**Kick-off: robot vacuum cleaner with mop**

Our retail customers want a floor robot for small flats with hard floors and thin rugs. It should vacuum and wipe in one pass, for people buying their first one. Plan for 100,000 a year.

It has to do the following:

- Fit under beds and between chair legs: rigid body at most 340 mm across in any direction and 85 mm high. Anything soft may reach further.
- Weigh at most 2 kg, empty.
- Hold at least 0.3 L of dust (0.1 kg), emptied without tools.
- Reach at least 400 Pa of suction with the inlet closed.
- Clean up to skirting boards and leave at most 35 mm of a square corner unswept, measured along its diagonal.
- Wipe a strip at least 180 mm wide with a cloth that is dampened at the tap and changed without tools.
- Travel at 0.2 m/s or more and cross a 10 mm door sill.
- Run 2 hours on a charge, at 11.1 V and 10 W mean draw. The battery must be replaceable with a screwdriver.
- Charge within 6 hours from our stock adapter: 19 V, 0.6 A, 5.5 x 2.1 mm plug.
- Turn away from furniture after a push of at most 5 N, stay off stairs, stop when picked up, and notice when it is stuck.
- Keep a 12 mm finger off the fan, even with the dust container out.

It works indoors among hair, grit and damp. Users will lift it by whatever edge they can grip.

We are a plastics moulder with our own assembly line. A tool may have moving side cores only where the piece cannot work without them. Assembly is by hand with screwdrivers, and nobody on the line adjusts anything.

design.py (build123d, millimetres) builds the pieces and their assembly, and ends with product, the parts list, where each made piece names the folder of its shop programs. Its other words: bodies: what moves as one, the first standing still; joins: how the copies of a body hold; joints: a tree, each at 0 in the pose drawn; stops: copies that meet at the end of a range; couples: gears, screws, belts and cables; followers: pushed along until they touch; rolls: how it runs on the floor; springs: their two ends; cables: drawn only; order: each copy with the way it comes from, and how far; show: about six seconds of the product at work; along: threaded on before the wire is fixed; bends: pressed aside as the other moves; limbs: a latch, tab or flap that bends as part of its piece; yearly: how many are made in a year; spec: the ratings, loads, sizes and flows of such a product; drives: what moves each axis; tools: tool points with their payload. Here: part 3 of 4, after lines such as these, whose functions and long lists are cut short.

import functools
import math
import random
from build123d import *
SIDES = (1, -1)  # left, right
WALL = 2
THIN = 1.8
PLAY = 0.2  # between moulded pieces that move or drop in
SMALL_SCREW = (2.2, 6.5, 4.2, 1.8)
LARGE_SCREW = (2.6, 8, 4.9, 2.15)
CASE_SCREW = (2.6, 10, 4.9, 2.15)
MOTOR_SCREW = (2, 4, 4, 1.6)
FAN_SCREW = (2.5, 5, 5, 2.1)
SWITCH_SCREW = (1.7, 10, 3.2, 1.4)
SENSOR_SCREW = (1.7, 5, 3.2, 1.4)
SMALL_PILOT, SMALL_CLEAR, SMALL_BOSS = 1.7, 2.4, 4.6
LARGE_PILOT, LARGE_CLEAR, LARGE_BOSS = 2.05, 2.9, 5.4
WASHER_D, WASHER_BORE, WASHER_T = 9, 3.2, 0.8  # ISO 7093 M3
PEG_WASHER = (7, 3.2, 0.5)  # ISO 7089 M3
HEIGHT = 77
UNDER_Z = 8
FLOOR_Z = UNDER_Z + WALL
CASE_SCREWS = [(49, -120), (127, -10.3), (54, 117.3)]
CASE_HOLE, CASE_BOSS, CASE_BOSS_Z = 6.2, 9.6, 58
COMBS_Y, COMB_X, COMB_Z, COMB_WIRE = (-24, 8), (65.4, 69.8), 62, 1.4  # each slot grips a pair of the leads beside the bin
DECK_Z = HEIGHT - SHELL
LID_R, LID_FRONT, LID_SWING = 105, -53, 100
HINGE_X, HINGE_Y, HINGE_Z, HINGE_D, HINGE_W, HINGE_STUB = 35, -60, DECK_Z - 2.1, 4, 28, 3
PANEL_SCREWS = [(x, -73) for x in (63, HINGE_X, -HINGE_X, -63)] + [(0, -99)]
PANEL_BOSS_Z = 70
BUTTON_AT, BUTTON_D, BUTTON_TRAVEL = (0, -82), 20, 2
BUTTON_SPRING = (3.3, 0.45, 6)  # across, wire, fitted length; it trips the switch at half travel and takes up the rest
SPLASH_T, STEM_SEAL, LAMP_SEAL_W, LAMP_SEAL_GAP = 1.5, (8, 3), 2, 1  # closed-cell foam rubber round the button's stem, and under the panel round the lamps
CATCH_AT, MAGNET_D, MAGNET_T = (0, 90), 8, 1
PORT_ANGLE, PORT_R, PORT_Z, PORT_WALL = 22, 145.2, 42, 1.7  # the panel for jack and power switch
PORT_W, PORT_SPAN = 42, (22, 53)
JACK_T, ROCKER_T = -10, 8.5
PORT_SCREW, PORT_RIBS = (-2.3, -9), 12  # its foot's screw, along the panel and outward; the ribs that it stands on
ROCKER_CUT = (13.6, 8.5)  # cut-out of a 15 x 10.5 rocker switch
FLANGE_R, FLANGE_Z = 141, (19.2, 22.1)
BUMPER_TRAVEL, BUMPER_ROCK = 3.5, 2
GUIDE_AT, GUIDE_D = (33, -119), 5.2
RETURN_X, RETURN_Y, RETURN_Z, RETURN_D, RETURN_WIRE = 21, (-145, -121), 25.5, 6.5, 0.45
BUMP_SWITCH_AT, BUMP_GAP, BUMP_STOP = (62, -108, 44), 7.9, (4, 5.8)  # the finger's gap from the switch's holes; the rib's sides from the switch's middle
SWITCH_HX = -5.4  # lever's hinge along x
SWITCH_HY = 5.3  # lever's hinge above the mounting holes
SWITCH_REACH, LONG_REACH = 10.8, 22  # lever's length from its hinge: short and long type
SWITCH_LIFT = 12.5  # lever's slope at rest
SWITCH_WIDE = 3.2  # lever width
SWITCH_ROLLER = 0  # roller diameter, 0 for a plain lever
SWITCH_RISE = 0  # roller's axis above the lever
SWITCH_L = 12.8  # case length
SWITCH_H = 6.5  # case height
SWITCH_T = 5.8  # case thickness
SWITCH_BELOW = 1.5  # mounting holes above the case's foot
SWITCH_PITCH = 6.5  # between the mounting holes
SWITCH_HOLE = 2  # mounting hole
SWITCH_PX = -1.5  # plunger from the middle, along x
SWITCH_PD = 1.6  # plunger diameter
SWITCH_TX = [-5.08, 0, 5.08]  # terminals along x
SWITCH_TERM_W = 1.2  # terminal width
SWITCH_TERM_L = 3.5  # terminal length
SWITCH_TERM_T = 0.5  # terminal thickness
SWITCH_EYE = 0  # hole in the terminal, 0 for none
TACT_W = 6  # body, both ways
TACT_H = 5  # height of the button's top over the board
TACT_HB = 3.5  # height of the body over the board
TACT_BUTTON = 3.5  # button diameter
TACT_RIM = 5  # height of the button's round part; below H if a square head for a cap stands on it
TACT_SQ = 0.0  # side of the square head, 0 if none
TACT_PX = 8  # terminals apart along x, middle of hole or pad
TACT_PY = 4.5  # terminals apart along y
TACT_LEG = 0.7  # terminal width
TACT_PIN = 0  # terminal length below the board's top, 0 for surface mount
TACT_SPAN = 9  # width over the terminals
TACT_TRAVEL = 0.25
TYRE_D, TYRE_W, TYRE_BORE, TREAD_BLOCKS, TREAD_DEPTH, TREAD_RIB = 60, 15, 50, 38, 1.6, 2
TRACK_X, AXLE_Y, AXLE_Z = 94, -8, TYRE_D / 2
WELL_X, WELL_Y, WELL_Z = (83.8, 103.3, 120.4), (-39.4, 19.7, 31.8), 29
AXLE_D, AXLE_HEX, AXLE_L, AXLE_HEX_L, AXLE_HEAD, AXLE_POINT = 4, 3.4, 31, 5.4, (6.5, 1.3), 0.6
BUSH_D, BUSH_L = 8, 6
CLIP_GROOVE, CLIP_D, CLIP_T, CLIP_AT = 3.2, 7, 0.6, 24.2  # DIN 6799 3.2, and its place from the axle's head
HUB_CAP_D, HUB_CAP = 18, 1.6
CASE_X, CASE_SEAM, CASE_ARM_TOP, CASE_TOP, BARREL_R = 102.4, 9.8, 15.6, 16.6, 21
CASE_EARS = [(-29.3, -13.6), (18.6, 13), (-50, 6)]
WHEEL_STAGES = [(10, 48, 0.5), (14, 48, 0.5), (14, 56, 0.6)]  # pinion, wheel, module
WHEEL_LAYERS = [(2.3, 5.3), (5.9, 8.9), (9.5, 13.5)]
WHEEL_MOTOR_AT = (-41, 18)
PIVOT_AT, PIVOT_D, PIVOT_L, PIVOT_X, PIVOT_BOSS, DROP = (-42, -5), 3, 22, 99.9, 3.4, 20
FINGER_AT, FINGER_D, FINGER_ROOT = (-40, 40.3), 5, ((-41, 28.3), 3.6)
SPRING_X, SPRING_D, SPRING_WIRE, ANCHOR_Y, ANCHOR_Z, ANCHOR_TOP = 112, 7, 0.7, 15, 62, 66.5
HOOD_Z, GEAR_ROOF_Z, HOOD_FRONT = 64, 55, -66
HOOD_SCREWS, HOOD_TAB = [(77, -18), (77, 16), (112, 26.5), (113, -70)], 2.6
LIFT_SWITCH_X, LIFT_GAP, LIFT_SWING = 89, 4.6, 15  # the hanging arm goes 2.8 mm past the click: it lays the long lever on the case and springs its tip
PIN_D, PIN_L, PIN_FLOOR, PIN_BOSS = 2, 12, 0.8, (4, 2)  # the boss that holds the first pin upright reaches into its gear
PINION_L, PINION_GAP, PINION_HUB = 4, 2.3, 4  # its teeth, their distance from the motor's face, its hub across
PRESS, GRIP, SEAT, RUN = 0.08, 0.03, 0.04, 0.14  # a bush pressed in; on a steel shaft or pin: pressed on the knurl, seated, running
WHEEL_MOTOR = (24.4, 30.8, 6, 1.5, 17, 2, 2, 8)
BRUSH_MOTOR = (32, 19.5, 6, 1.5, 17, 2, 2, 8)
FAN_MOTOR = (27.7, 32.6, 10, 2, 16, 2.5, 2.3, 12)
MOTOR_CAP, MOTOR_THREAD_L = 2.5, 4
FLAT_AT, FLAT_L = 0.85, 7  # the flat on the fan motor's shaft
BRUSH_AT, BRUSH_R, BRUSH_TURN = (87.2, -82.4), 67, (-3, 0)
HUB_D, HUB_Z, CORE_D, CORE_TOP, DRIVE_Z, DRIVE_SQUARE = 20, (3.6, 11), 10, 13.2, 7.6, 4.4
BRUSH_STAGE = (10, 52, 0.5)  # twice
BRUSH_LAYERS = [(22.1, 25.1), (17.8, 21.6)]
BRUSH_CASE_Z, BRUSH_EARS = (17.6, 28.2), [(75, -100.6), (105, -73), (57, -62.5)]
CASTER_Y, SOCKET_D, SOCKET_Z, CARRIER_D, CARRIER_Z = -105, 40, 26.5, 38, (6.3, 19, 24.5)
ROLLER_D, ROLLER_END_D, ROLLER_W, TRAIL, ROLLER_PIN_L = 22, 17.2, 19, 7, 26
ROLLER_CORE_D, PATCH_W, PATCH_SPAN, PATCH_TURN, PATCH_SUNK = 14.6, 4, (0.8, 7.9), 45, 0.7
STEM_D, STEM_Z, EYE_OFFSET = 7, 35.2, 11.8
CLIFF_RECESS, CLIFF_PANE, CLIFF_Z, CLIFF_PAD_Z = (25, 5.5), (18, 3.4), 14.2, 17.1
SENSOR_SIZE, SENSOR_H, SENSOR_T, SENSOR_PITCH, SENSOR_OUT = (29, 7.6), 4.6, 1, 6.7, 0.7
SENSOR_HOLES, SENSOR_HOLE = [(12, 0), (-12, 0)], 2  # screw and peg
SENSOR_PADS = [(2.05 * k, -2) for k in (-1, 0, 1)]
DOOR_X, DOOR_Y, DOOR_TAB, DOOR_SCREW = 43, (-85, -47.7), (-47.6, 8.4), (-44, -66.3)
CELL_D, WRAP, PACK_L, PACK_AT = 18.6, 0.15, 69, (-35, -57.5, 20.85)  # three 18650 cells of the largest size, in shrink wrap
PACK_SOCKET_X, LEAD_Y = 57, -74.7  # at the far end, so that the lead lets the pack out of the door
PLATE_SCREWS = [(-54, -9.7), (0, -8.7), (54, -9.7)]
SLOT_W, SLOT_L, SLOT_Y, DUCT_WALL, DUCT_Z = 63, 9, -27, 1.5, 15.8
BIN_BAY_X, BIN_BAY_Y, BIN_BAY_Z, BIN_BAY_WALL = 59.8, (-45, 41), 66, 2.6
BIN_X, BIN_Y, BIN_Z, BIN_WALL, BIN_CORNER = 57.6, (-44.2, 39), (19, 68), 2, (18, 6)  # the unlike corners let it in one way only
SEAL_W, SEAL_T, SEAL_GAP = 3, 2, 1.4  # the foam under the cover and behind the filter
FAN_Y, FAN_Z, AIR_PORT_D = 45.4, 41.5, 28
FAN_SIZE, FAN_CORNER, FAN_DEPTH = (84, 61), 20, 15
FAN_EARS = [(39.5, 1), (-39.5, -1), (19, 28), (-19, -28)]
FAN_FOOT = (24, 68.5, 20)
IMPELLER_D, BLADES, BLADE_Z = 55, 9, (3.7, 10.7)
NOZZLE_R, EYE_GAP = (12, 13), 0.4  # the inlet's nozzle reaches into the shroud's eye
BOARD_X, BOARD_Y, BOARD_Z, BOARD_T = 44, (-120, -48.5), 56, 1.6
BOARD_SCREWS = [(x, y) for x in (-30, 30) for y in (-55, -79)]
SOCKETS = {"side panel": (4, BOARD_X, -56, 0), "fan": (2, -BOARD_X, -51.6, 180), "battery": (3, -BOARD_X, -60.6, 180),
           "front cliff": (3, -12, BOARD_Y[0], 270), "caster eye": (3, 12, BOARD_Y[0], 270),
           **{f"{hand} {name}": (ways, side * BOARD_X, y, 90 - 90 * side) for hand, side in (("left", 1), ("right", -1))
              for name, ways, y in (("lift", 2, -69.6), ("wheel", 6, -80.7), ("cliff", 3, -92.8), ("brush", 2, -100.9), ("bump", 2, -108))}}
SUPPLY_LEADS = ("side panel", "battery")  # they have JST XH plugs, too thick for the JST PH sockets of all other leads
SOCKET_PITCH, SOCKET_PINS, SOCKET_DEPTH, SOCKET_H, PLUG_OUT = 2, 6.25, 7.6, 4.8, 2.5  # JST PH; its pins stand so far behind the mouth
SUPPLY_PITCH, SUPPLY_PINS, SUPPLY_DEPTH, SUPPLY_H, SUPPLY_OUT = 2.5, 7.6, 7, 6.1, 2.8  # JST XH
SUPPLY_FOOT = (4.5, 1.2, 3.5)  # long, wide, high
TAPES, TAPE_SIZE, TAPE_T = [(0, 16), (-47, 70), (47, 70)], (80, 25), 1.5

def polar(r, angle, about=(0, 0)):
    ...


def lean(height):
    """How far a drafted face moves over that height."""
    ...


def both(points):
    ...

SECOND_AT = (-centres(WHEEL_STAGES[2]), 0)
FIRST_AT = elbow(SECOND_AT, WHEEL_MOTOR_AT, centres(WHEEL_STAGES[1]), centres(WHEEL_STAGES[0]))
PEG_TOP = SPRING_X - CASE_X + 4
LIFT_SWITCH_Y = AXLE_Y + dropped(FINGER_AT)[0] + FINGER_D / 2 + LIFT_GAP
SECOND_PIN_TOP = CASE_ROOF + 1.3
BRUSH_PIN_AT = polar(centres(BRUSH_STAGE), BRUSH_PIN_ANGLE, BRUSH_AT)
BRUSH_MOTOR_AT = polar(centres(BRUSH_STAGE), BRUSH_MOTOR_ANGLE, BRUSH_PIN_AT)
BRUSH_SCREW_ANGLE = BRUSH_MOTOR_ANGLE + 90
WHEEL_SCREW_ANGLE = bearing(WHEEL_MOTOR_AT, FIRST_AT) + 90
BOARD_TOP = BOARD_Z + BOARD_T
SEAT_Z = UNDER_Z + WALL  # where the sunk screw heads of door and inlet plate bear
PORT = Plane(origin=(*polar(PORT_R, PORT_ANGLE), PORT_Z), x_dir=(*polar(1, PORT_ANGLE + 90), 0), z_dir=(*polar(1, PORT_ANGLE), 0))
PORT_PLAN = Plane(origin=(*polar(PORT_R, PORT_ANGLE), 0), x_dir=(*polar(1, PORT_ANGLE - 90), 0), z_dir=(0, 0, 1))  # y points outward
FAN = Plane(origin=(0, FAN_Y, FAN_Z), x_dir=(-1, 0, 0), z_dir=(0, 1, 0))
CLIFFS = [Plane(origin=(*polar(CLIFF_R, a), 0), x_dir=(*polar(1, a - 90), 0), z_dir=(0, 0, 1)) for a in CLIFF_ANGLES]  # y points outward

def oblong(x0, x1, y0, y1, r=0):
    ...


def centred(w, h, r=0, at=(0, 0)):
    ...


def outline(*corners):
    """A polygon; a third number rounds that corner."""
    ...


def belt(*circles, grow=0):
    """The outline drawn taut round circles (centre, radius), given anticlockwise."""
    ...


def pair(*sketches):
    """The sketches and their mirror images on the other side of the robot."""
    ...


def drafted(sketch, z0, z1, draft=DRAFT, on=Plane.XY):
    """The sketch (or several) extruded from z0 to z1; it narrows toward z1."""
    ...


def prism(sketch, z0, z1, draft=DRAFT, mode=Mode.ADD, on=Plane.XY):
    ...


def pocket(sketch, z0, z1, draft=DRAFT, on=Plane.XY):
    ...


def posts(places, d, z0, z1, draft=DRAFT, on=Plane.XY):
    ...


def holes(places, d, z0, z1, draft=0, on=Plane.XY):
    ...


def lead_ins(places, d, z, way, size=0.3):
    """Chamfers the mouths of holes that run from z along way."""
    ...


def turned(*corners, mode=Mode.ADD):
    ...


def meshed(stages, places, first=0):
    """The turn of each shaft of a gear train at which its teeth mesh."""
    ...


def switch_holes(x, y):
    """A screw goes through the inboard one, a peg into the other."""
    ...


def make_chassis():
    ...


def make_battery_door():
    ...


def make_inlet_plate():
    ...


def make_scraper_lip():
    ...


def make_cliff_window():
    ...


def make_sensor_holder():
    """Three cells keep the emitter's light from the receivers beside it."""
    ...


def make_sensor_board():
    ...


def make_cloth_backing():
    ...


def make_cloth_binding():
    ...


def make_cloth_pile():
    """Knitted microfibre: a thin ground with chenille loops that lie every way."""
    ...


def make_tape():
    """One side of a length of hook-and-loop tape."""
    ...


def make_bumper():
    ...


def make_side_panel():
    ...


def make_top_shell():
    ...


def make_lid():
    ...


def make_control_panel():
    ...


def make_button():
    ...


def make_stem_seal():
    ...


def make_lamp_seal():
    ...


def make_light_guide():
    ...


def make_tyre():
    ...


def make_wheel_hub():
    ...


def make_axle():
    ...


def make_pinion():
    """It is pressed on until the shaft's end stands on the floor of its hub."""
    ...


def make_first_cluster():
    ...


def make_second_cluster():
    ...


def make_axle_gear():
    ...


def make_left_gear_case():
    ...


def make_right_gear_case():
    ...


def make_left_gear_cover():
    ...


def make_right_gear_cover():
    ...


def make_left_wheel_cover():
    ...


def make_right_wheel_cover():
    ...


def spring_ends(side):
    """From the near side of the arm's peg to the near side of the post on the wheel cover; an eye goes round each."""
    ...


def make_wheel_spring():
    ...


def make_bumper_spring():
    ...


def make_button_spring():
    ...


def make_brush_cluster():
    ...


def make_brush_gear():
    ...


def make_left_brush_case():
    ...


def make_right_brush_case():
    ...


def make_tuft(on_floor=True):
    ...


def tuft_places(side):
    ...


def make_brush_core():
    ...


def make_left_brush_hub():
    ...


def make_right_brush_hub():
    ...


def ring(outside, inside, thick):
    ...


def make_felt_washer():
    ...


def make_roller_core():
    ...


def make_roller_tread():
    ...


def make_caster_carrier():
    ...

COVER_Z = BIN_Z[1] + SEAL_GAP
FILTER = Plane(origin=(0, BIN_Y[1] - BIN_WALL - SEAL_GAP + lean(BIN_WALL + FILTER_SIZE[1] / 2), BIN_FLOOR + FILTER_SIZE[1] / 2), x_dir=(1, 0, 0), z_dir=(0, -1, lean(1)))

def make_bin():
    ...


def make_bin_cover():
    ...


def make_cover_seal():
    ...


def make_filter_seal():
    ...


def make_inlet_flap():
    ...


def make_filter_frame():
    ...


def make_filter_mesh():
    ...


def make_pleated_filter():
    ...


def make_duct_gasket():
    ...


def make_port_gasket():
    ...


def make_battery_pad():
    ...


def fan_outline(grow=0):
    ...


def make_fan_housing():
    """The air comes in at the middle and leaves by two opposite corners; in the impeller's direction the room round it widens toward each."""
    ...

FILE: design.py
def make_fan_back():
    top, (x, y, z) = FAN_DEPTH + THIN, FAN_FOOT
    sole, screw = z - FAN_Z, y - FAN_Y
    with BuildPart() as back:
        prism(fan_outline(), FAN_DEPTH, top, 0)
        prism(pair(oblong(x - 5.5, x + 5.5, sole - lean(screw - top), sole + WALL + lean(screw - top))), top, screw + 4)
        prism(pair(oblong(x - 5.5, x - 4, sole + 1, sole + 9)), top, screw + 1, 1)
        pocket(pair(belt(((x, screw), LARGE_CLEAR / 2), ((x, screw + 6), LARGE_CLEAR / 2 + 0.1))), -sole + 1, -sole - 3, 0, Plane.XZ)
        holes([(0, 0)], FAN_MOTOR[2] + 0.1, FAN_DEPTH, top)
        holes(both([(FAN_MOTOR[4] / 2, 0)]), 2.7, FAN_DEPTH, top)
        holes(FAN_EARS, SMALL_CLEAR, FAN_DEPTH, top)
    return back.part


def make_impeller():
    r, (low, high), tip = IMPELLER_D / 2, BLADE_Z, FAN_DEPTH + THIN - FAN_MOTOR[7]
    with BuildSketch() as blade:
        SlotArc(Edge.make_three_point_arc(polar(12.5, 0), polar(20, -26), polar(r - 0.9, -44)), 1.3)
    with BuildPart() as impeller:
        turned((0, low), (2.4, low, 1), (3.2, high, 1.5), (r, high), (r, high + 1.4), (3.1, high + 1.4), (3, high + 3.4), (0, high + 3.4))
        with PolarLocations(0, BLADES):
            add(drafted(blade.sketch, high, low, 1))
        holes([(0, 0)], FAN_MOTOR[6] - GRIP, tip, high + 4)
        prism(oblong(FLAT_AT, 1.5, -1, 1), tip, tip + FLAT_L - 0.5, 0)
        lead_ins([(0, 0)], FAN_MOTOR[6], high + 3.4, -1)
    return impeller.part


def make_impeller_shroud():
    r, eye = IMPELLER_D / 2, NOZZLE_R[1] + EYE_GAP
    with BuildPart() as shroud:  # its lip centres it on the blades' tips
        turned((eye, 0), (r - 0.2, 0), (r - 0.1, -0.6), (r + 0.8, -0.6), (r + 0.8, 1.2), (eye, 1.2))
    return shroud.part


def make_main_board():
    with BuildPart() as board:
        prism(oblong(-BOARD_X, BOARD_X, *BOARD_Y), 0, BOARD_T, 0)
        holes(BOARD_SCREWS, 2.7, 0, BOARD_T)
    return board.part


# ---- Bought parts ----

def screw(d, length, head, high, tapping=True):
    """A pan head screw with a cross recess."""
    point = [(0.1 * d, -length), (d / 2, 0.8 * d - length)] if tapping else [(0.38 * d, -length), (d / 2, 0.12 * d - length)]
    with BuildPart() as piece:
        turned((0, -length), *point, (d / 2, 0), (head / 2, 0), (head / 2, high, 0.55 * high), (0, high))
        for across in ((0.6 * head, 0.15 * head), (0.15 * head, 0.6 * head)):
            pocket(centred(*across), high, 0.4 * high, 8)
    return piece.part


def dowel(d, length):
    with BuildPart() as pin:
        posts([(0, 0)], d, 0, length, 0)
        chamfer(pin.edges().filter_by(GeomType.CIRCLE), d / 10)
    return pin.part


def motor_can(d, length, boss, boss_high, pitch, thread, shaft, _):
    with BuildPart() as can:
        turned((shaft / 2 + 0.02, MOTOR_CAP - length), (d / 2, MOTOR_CAP - length), (d / 2, 0, 0.9), (boss / 2, 0), (boss / 2, boss_high), (shaft / 2 + 0.02, boss_high))
        holes(both([(pitch / 2, 0)]), thread, 0, -MOTOR_THREAD_L)
    return can.part


def motor_cap(d, length, boss, *sizes):
    with BuildPart() as cap:
        turned((sizes[-2] / 2 + 0.02, -length - 1), (boss / 2, -length - 1), (boss / 2, -length), (d / 2 - 0.3, -length, 0.5), (d / 2 - 0.3, MOTOR_CAP - length), (sizes[-2] / 2 + 0.02, MOTOR_CAP - length))
        prism(pair(centred(0.4, 2.4, 0, (d / 3, 0))), -length, -length - 2.5, 0)  # terminals
    return cap.part


def motor_shaft(sizes, tail=0.5, flat=False):
    with BuildPart() as shaft:  # its knurl isn't drawn
        posts([(0, 0)], sizes[6], -sizes[1] - tail, sizes[7], 0)
        chamfer(shaft.edges().filter_by(GeomType.CIRCLE), 0.2)
        if flat:
            pocket(oblong(FLAT_AT, 2, -2, 2), sizes[7], sizes[7] - FLAT_L, 0)
    return shaft.part


def make_encoder_board():
    """Soldered on the wheel motor's terminals: two Hall sensors and a six-way plug."""
    z = -WHEEL_MOTOR[1] - 2.5
    with BuildPart() as board:
        posts([(0, 0)], WHEEL_MOTOR[0] - 1.4, z, z - 1.2, 0)
        prism([centred(3, 1.5, 0, (0, -7.4)), centred(1.5, 3, 0, (7.4, 0))], z - 1.2, z - 3.5, 0)
        prism(oblong(-10.2, -6.4, -5, 5), z - 1.2, z - 4.6, 0)
        holes([(0, 0)], 3, z, z - 1.2)
    return board.part


def make_encoder_magnet():
    return ring(11, WHEEL_MOTOR[6], 2.2)


def pack_socket():
    """On the pack's upper slope; the mouth looks along -x."""
    _, y, z = Vector(0, *polar(CELL_D / 2 + 4, 210, (0, CELL_D))) + Vector(0, *polar(CELL_D / 2 + WRAP, 120))
    return Plane((PACK_SOCKET_X, y, z), x_dir=(-1, 0, 0), z_dir=(0, *polar(1, 120))).location


def make_battery():
    r, reach = CELL_D / 2, CELL_D * math.cos(math.radians(30))
    cells = [(0, 0), (0, CELL_D), (-reach, r)]
    with BuildPart() as pack:
        prism(belt(*[(c, r + WRAP) for c in cells]), 0, PACK_L, 0, on=Plane.YZ)
        fillet([e for f in pack.faces().filter_by(Axis.X) for e in f.edges()], 1.5)
        add(pack_socket() * Pos(0, 0, -0.1) * socket(3))
    return pack.part


def make_clip():
    with BuildPart() as clip:
        posts([(0, 0)], CLIP_D, 0, CLIP_T, 0)
        holes([(0, 0)], CLIP_GROOVE, 0, CLIP_T)
        pocket(outline((0, -1.35), (-1.2, -1.35), (-CLIP_D / 2, -1.9), (-CLIP_D / 2, 1.9), (-1.2, 1.35), (0, 1.35)), 0, CLIP_T, 0)
    return clip.part


def make_switch_case():
    top = SWITCH_H - SWITCH_BELOW
    with BuildPart() as case:
        with Locations((0, top - SWITCH_H / 2, SWITCH_T / 2)):
            Box(SWITCH_L, SWITCH_H, SWITCH_T)
        chamfer(case.edges().filter_by(Axis.Z), 0.4)
        with Locations((-SWITCH_PITCH / 2, 0, SWITCH_T / 2), (SWITCH_PITCH / 2, 0, SWITCH_T / 2)):
            Cylinder(SWITCH_HOLE / 2, SWITCH_T, mode=Mode.SUBTRACT)
        with Locations((SWITCH_PX, top - 1.4, SWITCH_T / 2)):
            Box(SWITCH_PD + 0.9, 2.8, SWITCH_PD + 0.1, mode=Mode.SUBTRACT)  # the plunger's guide
        with Locations((SWITCH_HX, SWITCH_HY, SWITCH_T / 2)):
            Cylinder(0.65, SWITCH_WIDE + 0.2, mode=Mode.SUBTRACT)  # groove for the lever's hinge
        with BuildSketch(Plane.XY.offset(SWITCH_T - 1.2)):
            with Locations((0, top - SWITCH_H / 2)):
                Rectangle(SWITCH_L, SWITCH_H)
                Rectangle(SWITCH_L - 0.4, SWITCH_H - 0.4, mode=Mode.SUBTRACT)
        extrude(amount=0.15, mode=Mode.SUBTRACT)  # joint of case and cover
    return case.part


def make_switch_lever(reach):
    under = (SWITCH_PX - SWITCH_HX) * math.tan(math.radians(SWITCH_LIFT)) + SWITCH_HY  # the lever's height over the plunger
    foot = SWITCH_H - SWITCH_BELOW - 1
    with BuildPart() as lever:
        with Locations(Location((SWITCH_HX, SWITCH_HY, SWITCH_T / 2), (0, 0, SWITCH_LIFT))):
            Cylinder(0.6, SWITCH_WIDE)  # rolled end, the hinge
            with Locations((reach / 2, 0, 0)):
                Box(reach, 0.3, SWITCH_WIDE)
            if SWITCH_ROLLER:
                with Locations((reach, SWITCH_RISE / 2 + 0.3, SWITCH_WIDE / 2 - 0.15), (reach, SWITCH_RISE / 2 + 0.3, 0.15 - SWITCH_WIDE / 2)):
                    Box(2, SWITCH_RISE + 0.9, 0.3)  # ears
                with Locations((reach, SWITCH_RISE, 0)):
                    Cylinder(SWITCH_ROLLER / 2, SWITCH_WIDE - 0.6)
                    Cylinder(0.6, SWITCH_WIDE + 0.4)
        with Locations(Location((SWITCH_PX, (under - 0.1 + foot) / 2, SWITCH_T / 2), (90, 0, 0))):
            Cylinder(SWITCH_PD / 2, under - 0.1 - foot)  # the plunger, which follows the lever
    return lever.part


def make_switch_terminals():
    with BuildPart() as tabs:
        with Locations(*[(x, -SWITCH_BELOW - SWITCH_TERM_L / 2, SWITCH_T / 2) for x in SWITCH_TX]):
            Box(SWITCH_TERM_T, SWITCH_TERM_L, SWITCH_TERM_W)
        if SWITCH_EYE:
            with Locations(*[Location((x, -SWITCH_BELOW - SWITCH_TERM_L + 2.2, SWITCH_T / 2), (0, 90, 0)) for x in SWITCH_TX]):
                Cylinder(SWITCH_EYE / 2, 2, mode=Mode.SUBTRACT)
    return tabs.part


def make_rocker_housing():
    long, wide = ROCKER_CUT[0] - 0.4, ROCKER_CUT[1] - 0.3
    with BuildPart() as housing:
        prism(centred(15, 10.5, 1), 0, 1.5, 10)
        prism(centred(long, wide), 0, -10.5, 0)
        prism(pair(outline((long / 2 - 0.05, -PORT_WALL), (long / 2 - 0.05, -6.8), (long / 2 + 0.7, -PORT_WALL - 0.1))), -1.9, 1.9, 0, on=Plane.XZ)  # snap wedges
        pocket(centred(11.2, 6.8), 1.5, -4, 0)
        holes([(0, 0.75)], 1.3, -3.85, 3.85, on=Plane.XZ)
        prism([centred(0.8, 2.8, 0, (x, 0)) for x in (0, 5)], -10.5, -16.5, 0)  # tabs
    return housing.part


def make_rocker():
    r, slope = 5.45, math.tan(math.radians(11))
    with BuildSketch() as side_view:
        Circle(r)
        add(outline((0, 1.05), (-r, 1.05 + r * slope), (-r, -2), (r, -2), (r, 1.05 + r * slope)), mode=Mode.INTERSECT)
    with BuildPart() as rocker:
        prism(Pos(0, 0.75) * Rot(0, 0, 11) * side_view.sketch, -3.25, 3.25, 0, on=Plane.XZ)
        posts([(0, 0.75)], 1.2, -3.8, 3.8, 0, Plane.XZ)
    return rocker.part


def make_jack():
    with BuildPart() as jack:  # takes a 5.5 x 2.1 plug
        turned((0, -13), (3.25, -13), (3.25, -8), (4, -8), (4, 0), (5, 0), (5, 2), (2.85, 2), (2.85, -7), (1, -7), (1, 0.5), (0, 0.5))
    return jack.part


def make_jack_nut():
    with BuildPart() as nut:
        with BuildSketch():
            RegularPolygon(6.5, 6, major_radius=False)
        extrude(amount=4)
        turned((4, 0), (6.5, 0), (7.6, 0.8), (7.6, 3.2), (6.5, 4), (4, 4), mode=Mode.INTERSECT)
    return nut.part


def make_tact_body():
    side, pin = TACT_W / 2, TACT_PX / 2
    leg = [(side - 0.3, 1), (side - 0.3, 1.3), (side + 0.7, 1.3), (side + 0.7, 0.3), (TACT_SPAN / 2, 0.3), (TACT_SPAN / 2, 0), (side + 0.4, 0), (side + 0.4, 1)]
    if TACT_PIN:  # kinked, so that it holds in the board until it is soldered
        leg = [(side - 0.3, 1), (side - 0.3, 1.3), (pin + 0.15, 1.3), (pin + 0.15, 0), (TACT_SPAN / 2, -1), (pin + 0.15, -2), (pin + 0.1, -TACT_PIN),
               (pin - 0.1, -TACT_PIN), (pin - 0.15, -2), (TACT_SPAN / 2 - 0.3, -1), (pin - 0.15, 0), (pin - 0.15, 1)]
    with BuildPart() as body:
        with Locations((0, 0, (TACT_HB - 0.4) / 2)):
            Box(TACT_W, TACT_W, TACT_HB - 0.4)
        with Locations((0, 0, TACT_HB - 0.2)):
            Box(TACT_W - 0.3, TACT_W - 0.3, 0.4)  # the steel cover
        with Locations(*[(s * 0.38 * TACT_W, t * 0.38 * TACT_W, TACT_HB + 0.1) for s in (-1, 1) for t in (-1, 1)]):
            Cylinder(0.07 * TACT_W, 0.2)  # the pegs that rivet it on
        with Locations((0, 0, TACT_HB)):
            Cylinder(TACT_BUTTON / 2 + 0.1, 2.6, mode=Mode.SUBTRACT)
        for y in (-TACT_PY / 2, TACT_PY / 2):
            with BuildSketch(Plane.XZ.offset(y)):
                with BuildLine():
                    Polyline(*leg, close=True)
                make_face()
                mirror(about=Plane.YZ)
            extrude(amount=TACT_LEG / 2, both=True)
    return body.part


def make_tact_button():
    with BuildPart() as button:
        with Locations((0, 0, TACT_HB - 0.8)):
            Cylinder(TACT_BUTTON / 2, TACT_RIM - TACT_HB + 0.8, align=(Align.CENTER, Align.CENTER, Align.MIN))
        chamfer(button.faces().sort_by(Axis.Z)[-1].edges(), 0.15)
        if TACT_SQ:
            with Locations((0, 0, (TACT_RIM + TACT_H) / 2)):
                Box(TACT_SQ, TACT_SQ, TACT_H - TACT_RIM)  # a cap presses onto it
    return button.part


def socket(ways):
    """A side-entry JST PH socket with its keyed plug in it; the mouth lies at x = 0."""
    wide = SOCKET_PITCH * ways + 1.9
    with BuildPart() as piece:
        prism(oblong(-SOCKET_DEPTH, 0, -wide / 2, wide / 2), 0, SOCKET_H, 0)
        prism(oblong(0, PLUG_OUT, -wide / 2 + 0.6, wide / 2 - 0.6), 0.5, SOCKET_H - 0.7, 0)
        pocket(oblong(-3.5, 0, -ways + 1.2, ways - 1.2), SOCKET_H, SOCKET_H - 0.7, 0)  # keyway
    return piece.part


def supply_socket(ways):
    """A side-entry JST XH socket (S3B-XH-A-1, S4B-XH-A-1) with its keyed plug in it; the mouth lies at x = 0."""
    half, (foot_l, foot_w, foot_h) = SUPPLY_PITCH * (ways - 1) / 2 + 2.45, SUPPLY_FOOT
    with BuildPart() as piece:
        prism(oblong(-SUPPLY_DEPTH, 0, -half, half), 0, SUPPLY_H, 0)
        prism([oblong(-SUPPLY_DEPTH - foot_l, -SUPPLY_DEPTH, s * (half - foot_w), s * half) for s in SIDES], 0, foot_h, 0)
        prism(oblong(0, SUPPLY_OUT, -half + 0.85, half - 0.85), 1, SUPPLY_H - 1, 0)
        pocket([oblong(-3.5, 0, s * (half - 3.2), s * (half - 1.7)) for s in SIDES], SUPPLY_H, SUPPLY_H - 0.7, 0)  # keyways
    return piece.part


def make_magnet():
    with BuildPart() as magnet:
        posts([(0, 0)], MAGNET_D, 0, MAGNET_T, 0)
    return magnet.part


# ---- Places ----

def at(x, y, z, turn=0, down=False):
    return Plane((x, y, z), x_dir=(*polar(1, turn), 0), z_dir=(0, 0, -1 if down else 1)).location


def on_arm(side, point, height, turn=0, way=1):
    """A place on a wheel's gear case; z points outboard."""
    return Plane((side * (CASE_X + height), AXLE_Y + point[0], AXLE_Z + point[1]), x_dir=(0, *polar(1, turn)), z_dir=(side * way, 0, 0)).location


def on_side(side, point, z, turn=0, down=False):
    return at(side * point[0], point[1], z, 90 - side * (90 - turn), down)


def on_fan(x, y, z, down=False):
    return FAN.location * at(x, y, z, 0, down)


def switch_place(side, x, y, z):
    """A microswitch on its seat, the lever to the front and its tip outboard."""
    return on_side(side, (x, y), z + SWITCH_T * (side > 0), 0, side > 0)


def spring_place(side):
    start, end = spring_ends(side)
    return Plane(start, x_dir=(1, 0, 0), z_dir=end - start).location


def point_of(place, *local):
    return [round(v, 3) for v in (place * Pos(*local)).position]


def way_of(place, *local):
    return [round(v, 4) for v in (place * Pos(*local)).position - place.position]

WHEEL_SHAFTS = [WHEEL_MOTOR_AT, FIRST_AT, SECOND_AT, (0, 0)]
WHEEL_TURNS = meshed(WHEEL_STAGES, WHEEL_SHAFTS)
BRUSH_SHAFTS = [BRUSH_MOTOR_AT, BRUSH_PIN_AT, BRUSH_AT]
WHEEL_OUT = TRACK_X - CASE_X
AXLE_START = WHEEL_OUT - TYRE_W / 2 - HUB_CAP + AXLE_HEAD[1]
ENCODER_TURN = -35
FLAP_ROOT = SLOT_Y - SLOT_L / 2 - 1
FAN_BACK = FAN_DEPTH + THIN
BRUSHES = {side: at(side * BRUSH_AT[0], BRUSH_AT[1], 0, turn) for side, turn in zip(SIDES, BRUSH_TURN)}
BRUSH_TURNS = {side: meshed([(BRUSH_STAGE[1], BRUSH_STAGE[0], 0)] * 2, BRUSH_SHAFTS[::-1], side * turn) for side, turn in zip(SIDES, BRUSH_TURN)}
SENSORS = [*[cliff.location * Pos(0, SENSOR_OUT, CLIFF_PAD_Z) for cliff in CLIFFS], at(0, CASTER_Y + EYE_OFFSET, SOCKET_Z + WALL)]
SWITCH_SEATS = [(side, *seat) for seat in (BUMP_SWITCH_AT, (LIFT_SWITCH_X, LIFT_SWITCH_Y, HOOD_Z)) for side in SIDES]
SWITCHES = [switch_place(*seat) for seat in SWITCH_SEATS]
ROLLER = Plane((0, CASTER_Y - TRAIL, ROLLER_D / 2), x_dir=(0, *polar(1, PATCH_TURN - 90)), z_dir=(1, 0, 0)).location
ROCKER, JACK = PORT.location * Pos(ROCKER_T, 0), PORT.location * Pos(JACK_T, 0)
PLUGS = {name: at(x, y, BOARD_TOP, turn) * Pos(SUPPLY_PINS - SOCKET_PINS if name in SUPPLY_LEADS else 0, 0) for name, (_, x, y, turn) in SOCKETS.items()}  # an edge's pins stand in one row
BAY_GASKET = Plane((0, BIN_BAY_Y[1] + lean(FAN_Z - FLOOR_Z + 1), FAN_Z), x_dir=(1, 0, 0), z_dir=(0, -1, lean(1))).location


def plugs(ways):
    return [name for name in SOCKETS if SOCKETS[name][0] == ways and name not in SUPPLY_LEADS]


if __name__ == "__main__":
    small_screw, large_screw, case_screw = screw(*SMALL_SCREW), screw(*LARGE_SCREW), screw(*CASE_SCREW)
    motor_screw, fan_screw, washer = screw(*MOTOR_SCREW, False), screw(*FAN_SCREW, False), ring(WASHER_D, WASHER_BORE, WASHER_T)
    gear_pin, pinion, tuft, tape, magnet = dowel(PIN_D, PIN_L), make_pinion(), make_tuft(), make_tape(), make_magnet()
    tyre, wheel_hub, axle, bush = make_tyre(), make_wheel_hub(), make_axle(), ring(BUSH_D, AXLE_D + 0.02, BUSH_L)
    first_cluster, second_cluster, axle_gear = make_first_cluster(), make_second_cluster(), make_axle_gear()
    brush_cluster, brush_gear, brush_core = make_brush_cluster(), make_brush_gear(), make_brush_core()
    holder, sensor_board, port_gasket = make_sensor_holder(), make_sensor_board(), make_port_gasket()
    microswitch, terminals = make_switch_case(), make_switch_terminals()

    assembly = Compound(children=[
        Location() * make_chassis(),  # Chassis-1
        Location() * make_top_shell(),  # Top shell-1
        Location() * make_bumper(),  # Bumper-1
        Location() * make_lid(),  # Lid-1
        Location() * make_control_panel(),  # Control panel-1
        at(*BUTTON_AT, 0) * make_button(),  # Button-1
        at(*BUTTON_AT, BOARD_TOP + TACT_H) * make_button_spring(),  # Button spring-1
        at(*BUTTON_AT, DECK_Z - 1.2 - BUTTON_TRAVEL) * make_stem_seal(),  # Stem seal-1
        at(0, 0, DECK_Z - LAMP_SEAL_GAP) * make_lamp_seal(),  # Lamp seal-1
        Location() * make_light_guide(),  # Light guide-1
        *[at(*CATCH_AT, DECK_Z - MAGNET_T - k * (MAGNET_T + PLAY)) * magnet for k in (0, 1)],  # Magnet
        *[at(x, y, PANEL_BOSS_Z - 1.6, down=True) * small_screw for x, y in PANEL_SCREWS],  # Panel screw
        *[at(x, y, CASE_BOSS_Z - WALL, down=True) * case_screw for x, y in both(CASE_SCREWS)],  # Case screw
        PORT.location * make_side_panel(),  # Side panel-1
        PORT_PLAN.location * Pos(-PORT_SCREW[0], PORT_SCREW[1], PORT_SPAN[0] + WALL + 0.1) * small_screw,  # Side panel screw-1
        JACK * make_jack(),  # Charging jack-1
        JACK * Pos(0, 0, -PORT_WALL - 4) * make_jack_nut(),  # Jack nut-1
        ROCKER * make_rocker_housing(),  # Power switch-1
        ROCKER * make_rocker(),  # Power rocker-1
        # Underside
        Location() * make_battery_door(),  # Battery door-1
        at(*DOOR_SCREW, SEAT_Z, down=True) * small_screw,  # Door screw-1
        at(*PACK_AT) * make_battery(),  # Battery pack-1
        at(0, PACK_AT[1], FLOOR_Z) * make_battery_pad(),  # Battery pad-1
        Location() * make_inlet_plate(),  # Inlet plate-1
        Location() * make_scraper_lip(),  # Scraper lip-1
        *[at(x, y, SEAT_Z, 40, True) * small_screw for x, y in PLATE_SCREWS],  # Inlet screw
        *[cliff.location * Pos(0, 0, CLIFF_Z) * make_cliff_window() for cliff in CLIFFS],  # Cliff window
        *[place * holder for place in SENSORS],  # Sensor holder
        *[place * at(0, 0, SENSOR_H + SENSOR_T, down=True) * sensor_board for place in SENSORS],  # Sensor board
        *[place * Pos(*SENSOR_HOLES[0], SENSOR_H + SENSOR_T) * screw(*SENSOR_SCREW) for place in SENSORS],  # Sensor screw
        Location() * make_cloth_backing(),  # Cloth backing-1
        Location() * make_cloth_binding(),  # Cloth binding-1
        Location() * make_cloth_pile(),  # Cloth pile-1
        *[at(x, y, UNDER_Z - TAPE_T) * tape for x, y in TAPES],  # Hook strip
        *[at(x, y, UNDER_Z - 2 * TAPE_T) * tape for x, y in TAPES],  # Loop strip
        # Caster
        at(0, CASTER_Y, 0) * make_caster_carrier(),  # Caster carrier-1
        ROLLER * make_roller_core(),  # Roller core-1
        ROLLER * make_roller_tread(),  # Roller tread-1
        ROLLER * Pos(0, 0, -ROLLER_PIN_L / 2) * dowel(PIN_D, ROLLER_PIN_L),  # Roller pin-1
        at(0, CASTER_Y, STEM_Z) * washer,  # Caster washer-1
        at(0, CASTER_Y, STEM_Z + WASHER_T) * large_screw,  # Caster screw-1
        # Wheel modules
        on_arm(1, (0, 0), 0) * make_left_gear_case(),  # Left gear case-1
        on_arm(-1, (0, 0), 0, way=-1) * make_right_gear_case(),  # Right gear case-1
        on_arm(1, (0, 0), 0) * make_left_gear_cover(),  # Left gear cover-1
        on_arm(-1, (0, 0), 0, way=-1) * make_right_gear_cover(),  # Right gear cover-1
        *[on_arm(s, ear, CASE_SEAM + 1.6) * small_screw for s in SIDES for ear in CASE_EARS],  # Gear case screw
        *[on_arm(s, WHEEL_MOTOR_AT, 0, WHEEL_SCREW_ANGLE) * motor_can(*WHEEL_MOTOR) for s in SIDES],  # Wheel motor
        *[on_arm(s, WHEEL_MOTOR_AT, 0, WHEEL_SCREW_ANGLE) * motor_cap(*WHEEL_MOTOR) for s in SIDES],  # Wheel motor cap
        *[on_arm(s, WHEEL_MOTOR_AT, 0) * motor_shaft(WHEEL_MOTOR, 6.6) for s in SIDES],  # Wheel motor shaft
        *[on_arm(s, WHEEL_MOTOR_AT, 0, ENCODER_TURN) * make_encoder_board() for s in SIDES],  # Encoder board
        *[on_arm(s, WHEEL_MOTOR_AT, -WHEEL_MOTOR[1] - 6.4) * make_encoder_magnet() for s in SIDES],  # Encoder magnet
        *[on_arm(s, polar(k * WHEEL_MOTOR[4] / 2, WHEEL_SCREW_ANGLE, WHEEL_MOTOR_AT), THIN) * motor_screw for s in SIDES for k in SIDES],  # Wheel motor screw
        *[on_arm(s, WHEEL_MOTOR_AT, PINION_GAP, WHEEL_TURNS[0]) * pinion for s in SIDES],  # Motor pinion
        *[on_arm(s, FIRST_AT, WHEEL_LAYERS[0][0], WHEEL_TURNS[1]) * first_cluster for s in SIDES],  # First cluster gear
        *[on_arm(s, SECOND_AT, WHEEL_LAYERS[1][0], WHEEL_TURNS[2]) * second_cluster for s in SIDES],  # Second cluster gear
        *[on_arm(s, (0, 0), 0, WHEEL_TURNS[3]) * axle_gear for s in SIDES],  # Axle gear
        *[on_arm(s, p, height) * gear_pin for s in SIDES for p, height in ((FIRST_AT, PIN_FLOOR), (SECOND_AT, SECOND_PIN_TOP - PIN_L))],  # Gear pin
        *[on_arm(s, (0, 0), THIN) * bush for s in SIDES],  # Axle bush
        *[on_arm(s, (0, 0), AXLE_START, WHEEL_TURNS[3]) * axle for s in SIDES],  # Axle
        *[on_arm(s, (0, 0), AXLE_START + CLIP_AT) * make_clip() for s in SIDES],  # Axle clip
        *[on_arm(s, (0, 0), WHEEL_OUT, -90) * wheel_hub for s in SIDES],  # Wheel hub
        *[on_arm(s, (0, 0), WHEEL_OUT, -90) * tyre for s in SIDES],  # Tyre
        *[on_arm(s, PIVOT_AT, PIVOT_X - CASE_X) * dowel(PIVOT_D, PIVOT_L) for s in SIDES],  # Pivot pin
        Location() * make_left_wheel_cover(),  # Left wheel cover-1
        Location() * make_right_wheel_cover(),  # Right wheel cover-1
        *[at(x, y, WELL_Z + HOOD_TAB) * large_screw for x, y in both(HOOD_SCREWS)],  # Wheel cover screw
        *[spring_place(s) * make_wheel_spring() for s in SIDES],  # Wheel spring
        *[at(s * SPRING_X, ANCHOR_Y, ANCHOR_TOP) * washer for s in SIDES],  # Anchor washer
        *[at(s * SPRING_X, ANCHOR_Y, ANCHOR_TOP + WASHER_T) * large_screw for s in SIDES],  # Anchor screw
        *[on_arm(s, FINGER_AT, PEG_TOP) * ring(*PEG_WASHER) for s in SIDES],  # Peg washer
        *[on_arm(s, FINGER_AT, PEG_TOP + PEG_WASHER[2]) * small_screw for s in SIDES],  # Peg screw
        # Side brushes
        Location() * make_left_brush_case(),  # Left brush case-1
        Location() * make_right_brush_case(),  # Right brush case-1
        *[at(x, y, BRUSH_CASE_Z[1]) * small_screw for x, y in both(BRUSH_EARS)],  # Brush case screw
        *[on_side(s, BRUSH_MOTOR_AT, BRUSH_CASE_Z[1], BRUSH_SCREW_ANGLE, True) * motor_can(*BRUSH_MOTOR) for s in SIDES],  # Brush motor
        *[on_side(s, BRUSH_MOTOR_AT, BRUSH_CASE_Z[1], BRUSH_SCREW_ANGLE, True) * motor_cap(*BRUSH_MOTOR) for s in SIDES],  # Brush motor cap
        *[on_side(s, BRUSH_MOTOR_AT, BRUSH_CASE_Z[1], 0, True) * motor_shaft(BRUSH_MOTOR) for s in SIDES],  # Brush motor shaft
        *[on_side(s, polar(k * BRUSH_MOTOR[4] / 2, BRUSH_SCREW_ANGLE, BRUSH_MOTOR_AT), BRUSH_CASE_Z[1] - WALL, 0, True) * motor_screw for s in SIDES for k in SIDES],  # Brush motor screw
        *[on_side(s, BRUSH_MOTOR_AT, BRUSH_CASE_Z[1] - PINION_GAP, BRUSH_TURNS[s][2], True) * pinion for s in SIDES],  # Motor pinion
        *[on_side(s, BRUSH_PIN_AT, BRUSH_LAYERS[0][1], BRUSH_TURNS[s][1], True) * brush_cluster for s in SIDES],  # Brush cluster gear
        *[on_side(s, BRUSH_PIN_AT, BRUSH_CASE_Z[0] - 2.2) * gear_pin for s in SIDES],  # Gear pin
        *[BRUSHES[s] * brush_gear for s in SIDES],  # Brush gear
        *[BRUSHES[s] * Pos(0, 0, CORE_TOP) * make_felt_washer() for s in SIDES],  # Felt washer
        BRUSHES[1] * brush_core,  # Left brush core-1
        BRUSHES[-1] * brush_core,  # Right brush core-1
        BRUSHES[1] * make_left_brush_hub(),  # Left brush hub-1
        BRUSHES[-1] * make_right_brush_hub(),  # Right brush hub-1
        *[BRUSHES[s] * place * tuft for s in SIDES for place in tuft_places(s)],  # Bristle tuft
        *[BRUSHES[s] * at(0, 0, DRIVE_Z - THIN, down=True) * small_screw for s in SIDES],  # Brush screw
        # Bumper and switches
        *[at(x, y, FLANGE_Z[1] + PLAY) * washer for x, y in both([GUIDE_AT])],  # Bumper washer
        *[at(x, y, FLANGE_Z[1] + PLAY + WASHER_T) * large_screw for x, y in both([GUIDE_AT])],  # Bumper screw
        *[Location((s * RETURN_X, RETURN_Y[0], RETURN_Z), (-90, 0, 0)) * make_bumper_spring() for s in SIDES],  # Bumper spring
        *[place * microswitch for place in SWITCHES[:2]],  # Microswitch
        *[place * make_switch_lever(SWITCH_REACH) for place in SWITCHES[:2]],  # Microswitch lever
        *[place * terminals for place in SWITCHES[:2]],  # Microswitch terminals
        *[place * microswitch for place in SWITCHES[2:]],  # Lift switch
        *[place * make_switch_lever(LONG_REACH) for place in SWITCHES[2:]],  # Lift switch lever
        *[place * terminals for place in SWITCHES[2:]],  # Lift switch terminals
        *[on_side(s, switch_holes(x, y)[0], z + SWITCH_T) * screw(*SWITCH_SCREW) for s, x, y, z in SWITCH_SEATS],  # Switch screw
        # Bin and fan
        Location() * make_bin(),  # Bin-1
        Location() * make_bin_cover(),  # Bin cover-1
        at(0, 0, COVER_Z - SEAL_T) * make_cover_seal(),  # Cover seal-1
        Location() * make_inlet_flap(),  # Inlet flap-1
        FILTER.location * make_filter_frame(),  # Filter frame-1
        FILTER.location * make_filter_mesh(),  # Filter mesh-1
        FILTER.location * make_pleated_filter(),  # Pleated filter-1
        FILTER.location * Pos(0, 0, -SEAL_T) * make_filter_seal(),  # Filter seal-1
        at(0, 0, DUCT_Z) * make_duct_gasket(),  # Duct gasket-1
        *[place * port_gasket for place in (BAY_GASKET, on_fan(0, 0, 0, True))],  # Port gasket
        FAN.location * make_fan_housing(),  # Fan housing-1
        FAN.location * make_fan_back(),  # Fan back-1
        FAN.location * make_impeller(),  # Impeller-1
        on_fan(0, 0, BLADE_Z[0], True) * make_impeller_shroud(),  # Impeller shroud-1
        on_fan(0, 0, FAN_BACK, True) * motor_can(*FAN_MOTOR),  # Fan motor-1
        on_fan(0, 0, FAN_BACK, True) * motor_cap(*FAN_MOTOR),  # Fan motor cap-1
        on_fan(0, 0, FAN_BACK, True) * motor_shaft(FAN_MOTOR, flat=True),  # Fan motor shaft-1
        *[on_fan(s * FAN_MOTOR[4] / 2, 0, FAN_DEPTH, True) * fan_screw for s in SIDES],  # Fan motor screw
        *[on_fan(x, y, FAN_BACK) * small_screw for x, y in FAN_EARS],  # Fan housing screw
        *[at(x, y, FAN_FOOT[2] + WALL) * large_screw for x, y in both([FAN_FOOT[:2]])],  # Fan foot screw
        # Main board
        at(0, 0, BOARD_Z) * make_main_board(),  # Main board-1
        *[at(x, y, BOARD_TOP) * small_screw for x, y in BOARD_SCREWS],  # Board screw
        at(*BUTTON_AT, BOARD_TOP) * make_tact_body(),  # Start switch-1
        at(*BUTTON_AT, BOARD_TOP) * make_tact_button(),  # Start plunger-1
        *[PLUGS[name] * socket(2) for name in plugs(2)],  # Two-way socket
        *[PLUGS[name] * socket(3) for name in plugs(3)],  # Three-way socket
        *[PLUGS[name] * socket(6) for name in plugs(6)],  # Six-way socket
        PLUGS["battery"] * supply_socket(3),  # Three-way supply socket-1
        PLUGS["side panel"] * supply_socket(4),  # Four-way supply socket-1
    ])


# ---- The product ----

def copies(name, last, first=1):
    return [f"{name}-{k}" for k in range(first, last + 1)]


def of_side(name, k, each):
    return copies(name, k * each, (k - 1) * each + 1)


def made(names, material, finish, **more):
    return {name: {"folder": name.lower().replace(" ", "_"), "material": material, "finish": finish, **more} for name in names}


def bought(names, what, finish, **more):
    return {name: {"bought": what, "finish": finish, **more} for name in names}


def motor(name, what, sizes, grams, cap):
    threads = [{"male": False, "d": sizes[5], "pitch": {2: 0.4, 2.5: 0.45}[sizes[5]], "from": [s * sizes[4] / 2, 0, 0], "to": [s * sizes[4] / 2, 0, -MOTOR_THREAD_L]} for s in SIDES]
    return {**bought([name], what, "zinc steel", material="steel", grams=grams, threads=threads), **bought([f"{name} cap"], what, cap, material="PA6", grams=2.5),
            **bought([f"{name} shaft"], what, "steel", material="steel", grams=1)}


def put(names, way=None, travel=None, **more):
    return {"put": [names] if isinstance(names, str) else names, **({"from": way, "travel": travel} if way else {}), **more}


def hinge(name, on, place, axis=(0, 0, 1), **more):
    return {"name": name, "type": "hinge", "on": on, "moves": name, "at": point_of(place, 0, 0, 0), "axis": list(axis), **more}


def lead(plug, d, colours, way, ends, body="frame", shift=0):
    """Wires from a plug on the main board, shift ways off its middle. They run side by side along way, each to its own end."""
    start, wires = PLUGS[plug], []
    out, pitch, high = (SUPPLY_OUT, SUPPLY_PITCH, SUPPLY_H) if plug in SUPPLY_LEADS else (PLUG_OUT, SOCKET_PITCH, SOCKET_H)
    for k, (colour, end) in enumerate(zip(colours.split(), ends)):
        off, across = k - (len(ends) - 1) / 2, Vector(way_of(start, 0, 1, 0))
        through = [["frame", point_of(start, out, pitch * (off + shift), high / 2), way_of(start, 1, 0, 0)]]
        for point, heading in way:
            across = (Vector(0, 0, 1).cross(Vector(heading)) if heading != DOWN else across).normalized()
            through.append(["frame", [round(v, 2) for v in Vector(point) + across * off * d], heading])
        wires.append({"d": d, "finish": f"{colour} plastic", "through": [*through, [body, *end]]})
    return wires


def ends_on(place, heading, *points):
    return [(point_of(place, *point), way_of(place, *heading)) for point in points]


def motor_tabs(place, sizes):
    return ends_on(place, UP, *[(side * sizes[0] / 3, 0, -sizes[1] - 2.5) for side in SIDES])


def switch_tabs(place):
    return ends_on(place, AFT, *[(x, -SWITCH_BELOW - SWITCH_TERM_L, SWITCH_T / 2) for x in SWITCH_TX[:2]])


def sensor_pads(place):
    return ends_on(place, DOWN, *[(x, -y, SENSOR_H + SENSOR_T) for x, y in SENSOR_PADS])


def combed(x):
    return [([x, y, COMB_Z + 0.9], AFT) for y in (-41, 13)]


def sided(side, *points):
    return [([side * x, y, z], [side * u, v, w]) for (x, y, z), (u, v, w) in points]


UP, DOWN, FORE, AFT = [0, 0, 1], [0, 0, -1], [0, -1, 0], [0, 1, 0]
HANDS = [("left", 1, 1), ("right", -1, 2)]  # name, side, number of its copies
WHEEL_UNIT = "brushed DC motor 370, 12 V, 5600 rpm, 1.5 mN m, knurled shaft, with Hall encoder"
SWITCH_UNIT, LIFT_UNIT = "subminiature microswitch with lever, 13 x 6, 0.5 N, PCB", "subminiature microswitch with 22 mm spring lever, 13 x 6, 0.25 N, PCB"
TAPE_UNIT = "hook-and-loop tape, 25 mm, the hook side self-adhesive"
ROCKER_UNIT, TACT_UNIT = "rectangular rocker switch 15 x 10.5, cut-out 13.5 x 8.5, 1-pole, 3 A", "tactile switch 6 x 6 x 5, surface mount, 3.5 N"
SOCKET_COPIES = [*copies("Two-way socket", len(plugs(2))), *copies("Three-way socket", len(plugs(3))), *copies("Six-way socket", len(plugs(6))),
                 "Three-way supply socket-1", "Four-way supply socket-1"]
BLACK, WHITE, ORANGE = "#17171a plastic", "#e9e9ec plastic", "#ffa018 plastic"

pieces = {
    **made(["Chassis", "Bumper", "Battery door", "Inlet plate", "Left gear case", "Right gear case", "Left gear cover", "Right gear cover", "Wheel hub", "Left wheel cover",
            "Right wheel cover", "Left brush case", "Right brush case", "Sensor holder"], "ABS", BLACK),
    **made(["Impeller", "Impeller shroud"], "PA6", BLACK),
    **made(["Top shell", "Lid", "Control panel", "Button", "Side panel", "Filter frame"], "ABS", WHITE),
    **made(["Fan housing", "Fan back"], "ABS", "grey plastic"),
    **made(["Bin", "Bin cover"], "ABS", "clear"),
    **made(["Light guide"], "PC", "clear"),
    **made(["Cliff window"], "PC", "#55565c plastic"),
    **made(["Motor pinion", "Brush gear", "Second cluster gear", "Roller core"], "acetal (POM)", "white plastic"),
    **made(["First cluster gear", "Axle gear", "Brush cluster gear"], "PA6", "white plastic"),
    **made(["Caster carrier"], "acetal (POM)", BLACK),
    **made(["Left brush core"], "PP", WHITE, folder="brush_core"),
    **made(["Right brush core"], "PP", ORANGE, folder="brush_core"),
    **made(["Left brush hub", "Right brush hub"], "TPE", ORANGE),
    **made(["Tyre", "Roller tread", "Scraper lip"], "TPE", "black rubber"),
    **made(["Inlet flap"], "silicone", "grey rubber"),
    **made(["Duct gasket", "Port gasket", "Cover seal", "Filter seal", "Battery pad", "Stem seal", "Lamp seal"], "foam", "dark grey foam"),
    **made(["Felt washer"], "felt", "dark grey felt"),
    **made(["Cloth binding"], "fabric", "#f1f0ee fabric"),
    **made(["Cloth backing"], "fabric", "#dddcdc fabric"),
    **made(["Axle"], "cold-heading steel C10C", "zinc steel"),
    **made(["Wheel spring", "Bumper spring", "Button spring"], "stainless steel 304", "stainless steel"),
    **made(["Main board", "Sensor board"], "FR4", "green"),
    **bought(["Cloth pile"], "knitted chenille microfibre, cut from the roll", "#f4f3f5 fabric", material="fabric", grams=8),
    **bought(["Hook strip", "Loop strip"], TAPE_UNIT, "white fabric", material="fabric", grams=0.8),
    **bought(["Bristle tuft"], "tuft of nylon 6 bristles, 0.2 mm", "#3a3b3f plastic", material="PA6", grams=0.25, flexible=True),
    **bought(["Filter mesh"], "polyester filter mesh, 100 micron", "grey fabric", material="fabric", grams=0.3),
    **bought(["Pleated filter"], "pleated fine dust filter, class E10", "white fabric", material="fabric", grams=2),
    **bought(["Battery pack"], "lithium-ion pack 3S 18650, 11.1 V 2000 mAh, with protection board, thermistor and JST PH socket", "#2a62c9 plastic", grams=145),
    **motor("Wheel motor", WHEEL_UNIT, WHEEL_MOTOR, 46, "black plastic"),
    **bought(["Encoder board"], WHEEL_UNIT, "green plastic", material="FR4", grams=1.5),
    **bought(["Encoder magnet"], WHEEL_UNIT, "dark grey", material="ferrite", grams=1),
    **motor("Brush motor", "brushed DC motor 500, 12 V, 5600 rpm, 1.2 mN m, knurled shaft", BRUSH_MOTOR, 42, "white plastic"),
    **motor("Fan motor", "brushed DC motor 365, 12 V, 14000 rpm, 6 W, knurled shaft with a flat", FAN_MOTOR, 56, "black plastic"),
    **bought(["Microswitch"], SWITCH_UNIT, "black plastic", material="pbt", grams=0.45),
    **bought(["Microswitch terminals"], SWITCH_UNIT, "silver-plated", material="brass", grams=0.07),
    **bought(["Microswitch lever"], SWITCH_UNIT, "stainless steel", material="stainless steel 301", grams=0.1),
    **bought(["Lift switch"], LIFT_UNIT, "black plastic", material="pbt", grams=0.45),
    **bought(["Lift switch terminals"], LIFT_UNIT, "silver-plated", material="brass", grams=0.07),
    **bought(["Lift switch lever"], LIFT_UNIT, "stainless steel", material="stainless steel 301", grams=0.2),
    **bought(["Power switch"], ROCKER_UNIT, "black plastic", material="pa66", grams=1.4),
    **bought(["Power rocker"], ROCKER_UNIT, "black plastic", material="pa66", grams=0.5),
    **bought(["Start switch"], TACT_UNIT, "black plastic", material="pa6", grams=0.25),
    **bought(["Start plunger"], TACT_UNIT, "grey plastic", material="pom", grams=0.03),
    **{f"{word}-way socket": {"bought": f"JST PH side-entry socket with keyed plug, {ways}-way, 2 A", "finish": "#efe9d8 plastic", "material": "pa66", "grams": 0.15 * ways}
       for word, ways in (("Two", 2), ("Three", 3), ("Six", 6))},
    **{f"{word}-way supply socket": {"bought": f"JST XH side-entry socket with keyed plug, {ways}-way, 3 A", "finish": "#efe9d8 plastic", "material": "pa66", "grams": 0.25 * ways}
       for word, ways in (("Three", 3), ("Four", 4))},
    **bought(["Axle bush"], "sintered bronze bush 4 x 8 x 6", "bronze", material="sintered bronze SINT-A50, oil-soaked", grams=1.5),
    **bought(["Caster washer", "Anchor washer", "Bumper washer"], "large or penny washer ISO7093 M3, 9 x 0.8, zinc steel", "zinc steel", material="steel", grams=0.35),
    **bought(["Peg washer"], "ISO7089 M3", "zinc steel"),

    **bought(["Axle clip"], "DIN6799 3.2", "blackened steel"),
    **bought(["Switch screw"], "TAPPING 1.7x10", "zinc steel"),
    **bought(["Sensor screw"], "TAPPING 1.7x5", "zinc steel"),
    **bought(["Door screw", "Inlet screw", "Brush screw", "Gear case screw"], "TAPPING 2.2x6.5", "blackened steel"),
    **bought(["Panel screw", "Side panel screw", "Brush case screw", "Fan housing screw", "Board screw", "Peg screw"], "TAPPING 2.2x6.5", "zinc steel"),
    **bought(["Caster screw", "Wheel cover screw", "Anchor screw", "Bumper screw", "Fan foot screw"], "TAPPING 2.6x8", "zinc steel"),
    **bought(["Case screw"], "TAPPING 2.6x10", "blackened steel"),
    **bought(["Wheel motor screw", "Brush motor screw"], "ISO7045 M2x4", "zinc steel"),  # all motor screws have a locking patch
    **bought(["Fan motor screw"], "ISO7045 M2.5x5", "zinc steel"),
    **bought(["Gear pin"], "ISO2338 2x12", "steel"),
    **bought(["Roller pin"], "ISO2338 2x26", "steel"),
    **bought(["Pivot pin"], "ISO2338 3x22", "steel"),
    **bought(["Magnet"], "MAGNET 8x1", "nickel"),
    **bought(["Charging jack"], "JACK 5.5x2.1", "black plastic"),
    **bought(["Jack nut"], "ISO4035 M8x1", "zinc steel"),
}

bodies = {
    "frame": ["Chassis-1"],
    "caster": ["Caster carrier-1", "Roller pin-1", "Caster washer-1", "Caster screw-1"],
    "roller": ["Roller core-1", "Roller tread-1"],
    "fan": ["Impeller-1", "Impeller shroud-1", "Fan motor shaft-1"],
    "bumper": ["Bumper-1"],
    "lid": ["Lid-1", "Magnet-1"],
    "bin": ["Bin-1", "Bin cover-1", "Cover seal-1", "Inlet flap-1", "Filter frame-1", "Filter mesh-1", "Pleated filter-1", "Filter seal-1"],
    "button": ["Button-1"],
    "start": ["Start plunger-1"],
    "power": ["Power rocker-1"],
}
joints = [
    hinge("caster", "frame", at(0, CASTER_Y, SOCKET_Z)),
    hinge("roller", "caster", ROLLER, (1, 0, 0)),
    hinge("fan", "frame", on_fan(0, 0, FAN_BACK), AFT),
    {"name": "bumper", "type": "turn-slide", "on": "frame", "moves": "bumper", "at": [-GUIDE_AT[0], GUIDE_AT[1], FLANGE_Z[0]], "axis": AFT, "about": UP,
     "range": {"slide": [0, BUMPER_TRAVEL], "turn": [0, BUMPER_ROCK]}},  # a blow on the left rocks it about the right post; one on the right does the same about the left post
    hinge("lid", "frame", at(0, HINGE_Y, HINGE_Z), (1, 0, 0), range=[0, LID_SWING], holds_by="hand"),  # two magnets keep it shut; open, it leans past centre on its stop
    {"name": "bin", "type": "slide", "on": "frame", "moves": "bin", "at": [0, 0, BIN_Z[0]], "axis": UP, "range": [0, HEIGHT - BIN_Z[0] + 2], "comes_out": True,
     "holds_by": "hand", "after": {"lid": LID_SWING}},  # its gaskets grip it, and the shut lid's ribs keep it down
    {"name": "button", "type": "slide", "on": "frame", "moves": "button", "at": [*BUTTON_AT, DECK_Z], "axis": DOWN, "range": [0, BUTTON_TRAVEL]},
    {"name": "start", "type": "slide", "on": "frame", "moves": "start", "at": [*BUTTON_AT, BOARD_TOP + TACT_H], "axis": DOWN, "range": [0, TACT_TRAVEL],
     "holds_by": ["Start plunger-1", "Start switch-1"]},
    hinge("power", "frame", ROCKER * Pos(0, 0, 0.75), way_of(ROCKER, 0, 1, 0), range=[0, 22], holds_by=["Power rocker-1", "Power switch-1"]),
]
joins = [
    ["Magnet-1", "Lid-1", "glue"], ["Magnet-2", "Top shell-1", "glue"], ["Light guide-1", "Control panel-1", "glue"], ["Power switch-1", "Side panel-1", "snap"],
    ["Battery pad-1", "Battery door-1", "glue"], ["Scraper lip-1", "Inlet plate-1", "press"], ["Stem seal-1", "Top shell-1", "glue"], ["Lamp seal-1", "Top shell-1", "glue"],
    *[[name, "Chassis-1", "glue"] for name in copies("Sensor holder", 4)],
    *[[name, "Cloth backing-1", "sew"] for name in ("Cloth binding-1", "Cloth pile-1", *copies("Loop strip", 3))],
    *[[name, "Chassis-1", "glue"] for name in (*copies("Hook strip", 3), "Duct gasket-1", "Port gasket-1")], ["Port gasket-2", "Fan housing-1", "glue"],
    ["Roller tread-1", "Roller core-1", "overmould"], ["Roller pin-1", "Caster carrier-1", "snap"],
    ["Bin cover-1", "Bin-1", "snap"], ["Cover seal-1", "Bin cover-1", "glue"], ["Inlet flap-1", "Bin-1", "press"],
    *[[name, "Filter frame-1", "glue"] for name in ("Filter mesh-1", "Pleated filter-1", "Filter seal-1")],
    ["Impeller-1", "Fan motor shaft-1", "press"], ["Impeller shroud-1", "Impeller-1", "weld"],
    *[[name, "Main board-1", "solder"] for name in ("Start switch-1", *SOCKET_COPIES)],
]
stops = [{"joint": "lid", "at": 0, "between": ["Lid-1", "Top shell-1"]}, {"joint": "lid", "at": LID_SWING, "between": ["Lid-1", "Control panel-1"]},
         {"joint": "button", "at": 0, "between": ["Button-1", "Control panel-1"]}, {"joint": "button", "at": BUTTON_TRAVEL, "between": ["Button-1", "Top shell-1"]}]
drives = [{"joint": "fan", "by": ["Fan motor-1", "Fan motor shaft-1"], "rated": 0.003, "peak": 0.012, "speed": 72000}]
springs = [{"copy": "Button spring-1", "from": ["start", [*BUTTON_AT, BOARD_TOP + TACT_H]], "to": ["button", [*BUTTON_AT, BOARD_TOP + TACT_H + BUTTON_SPRING[2]]]}]
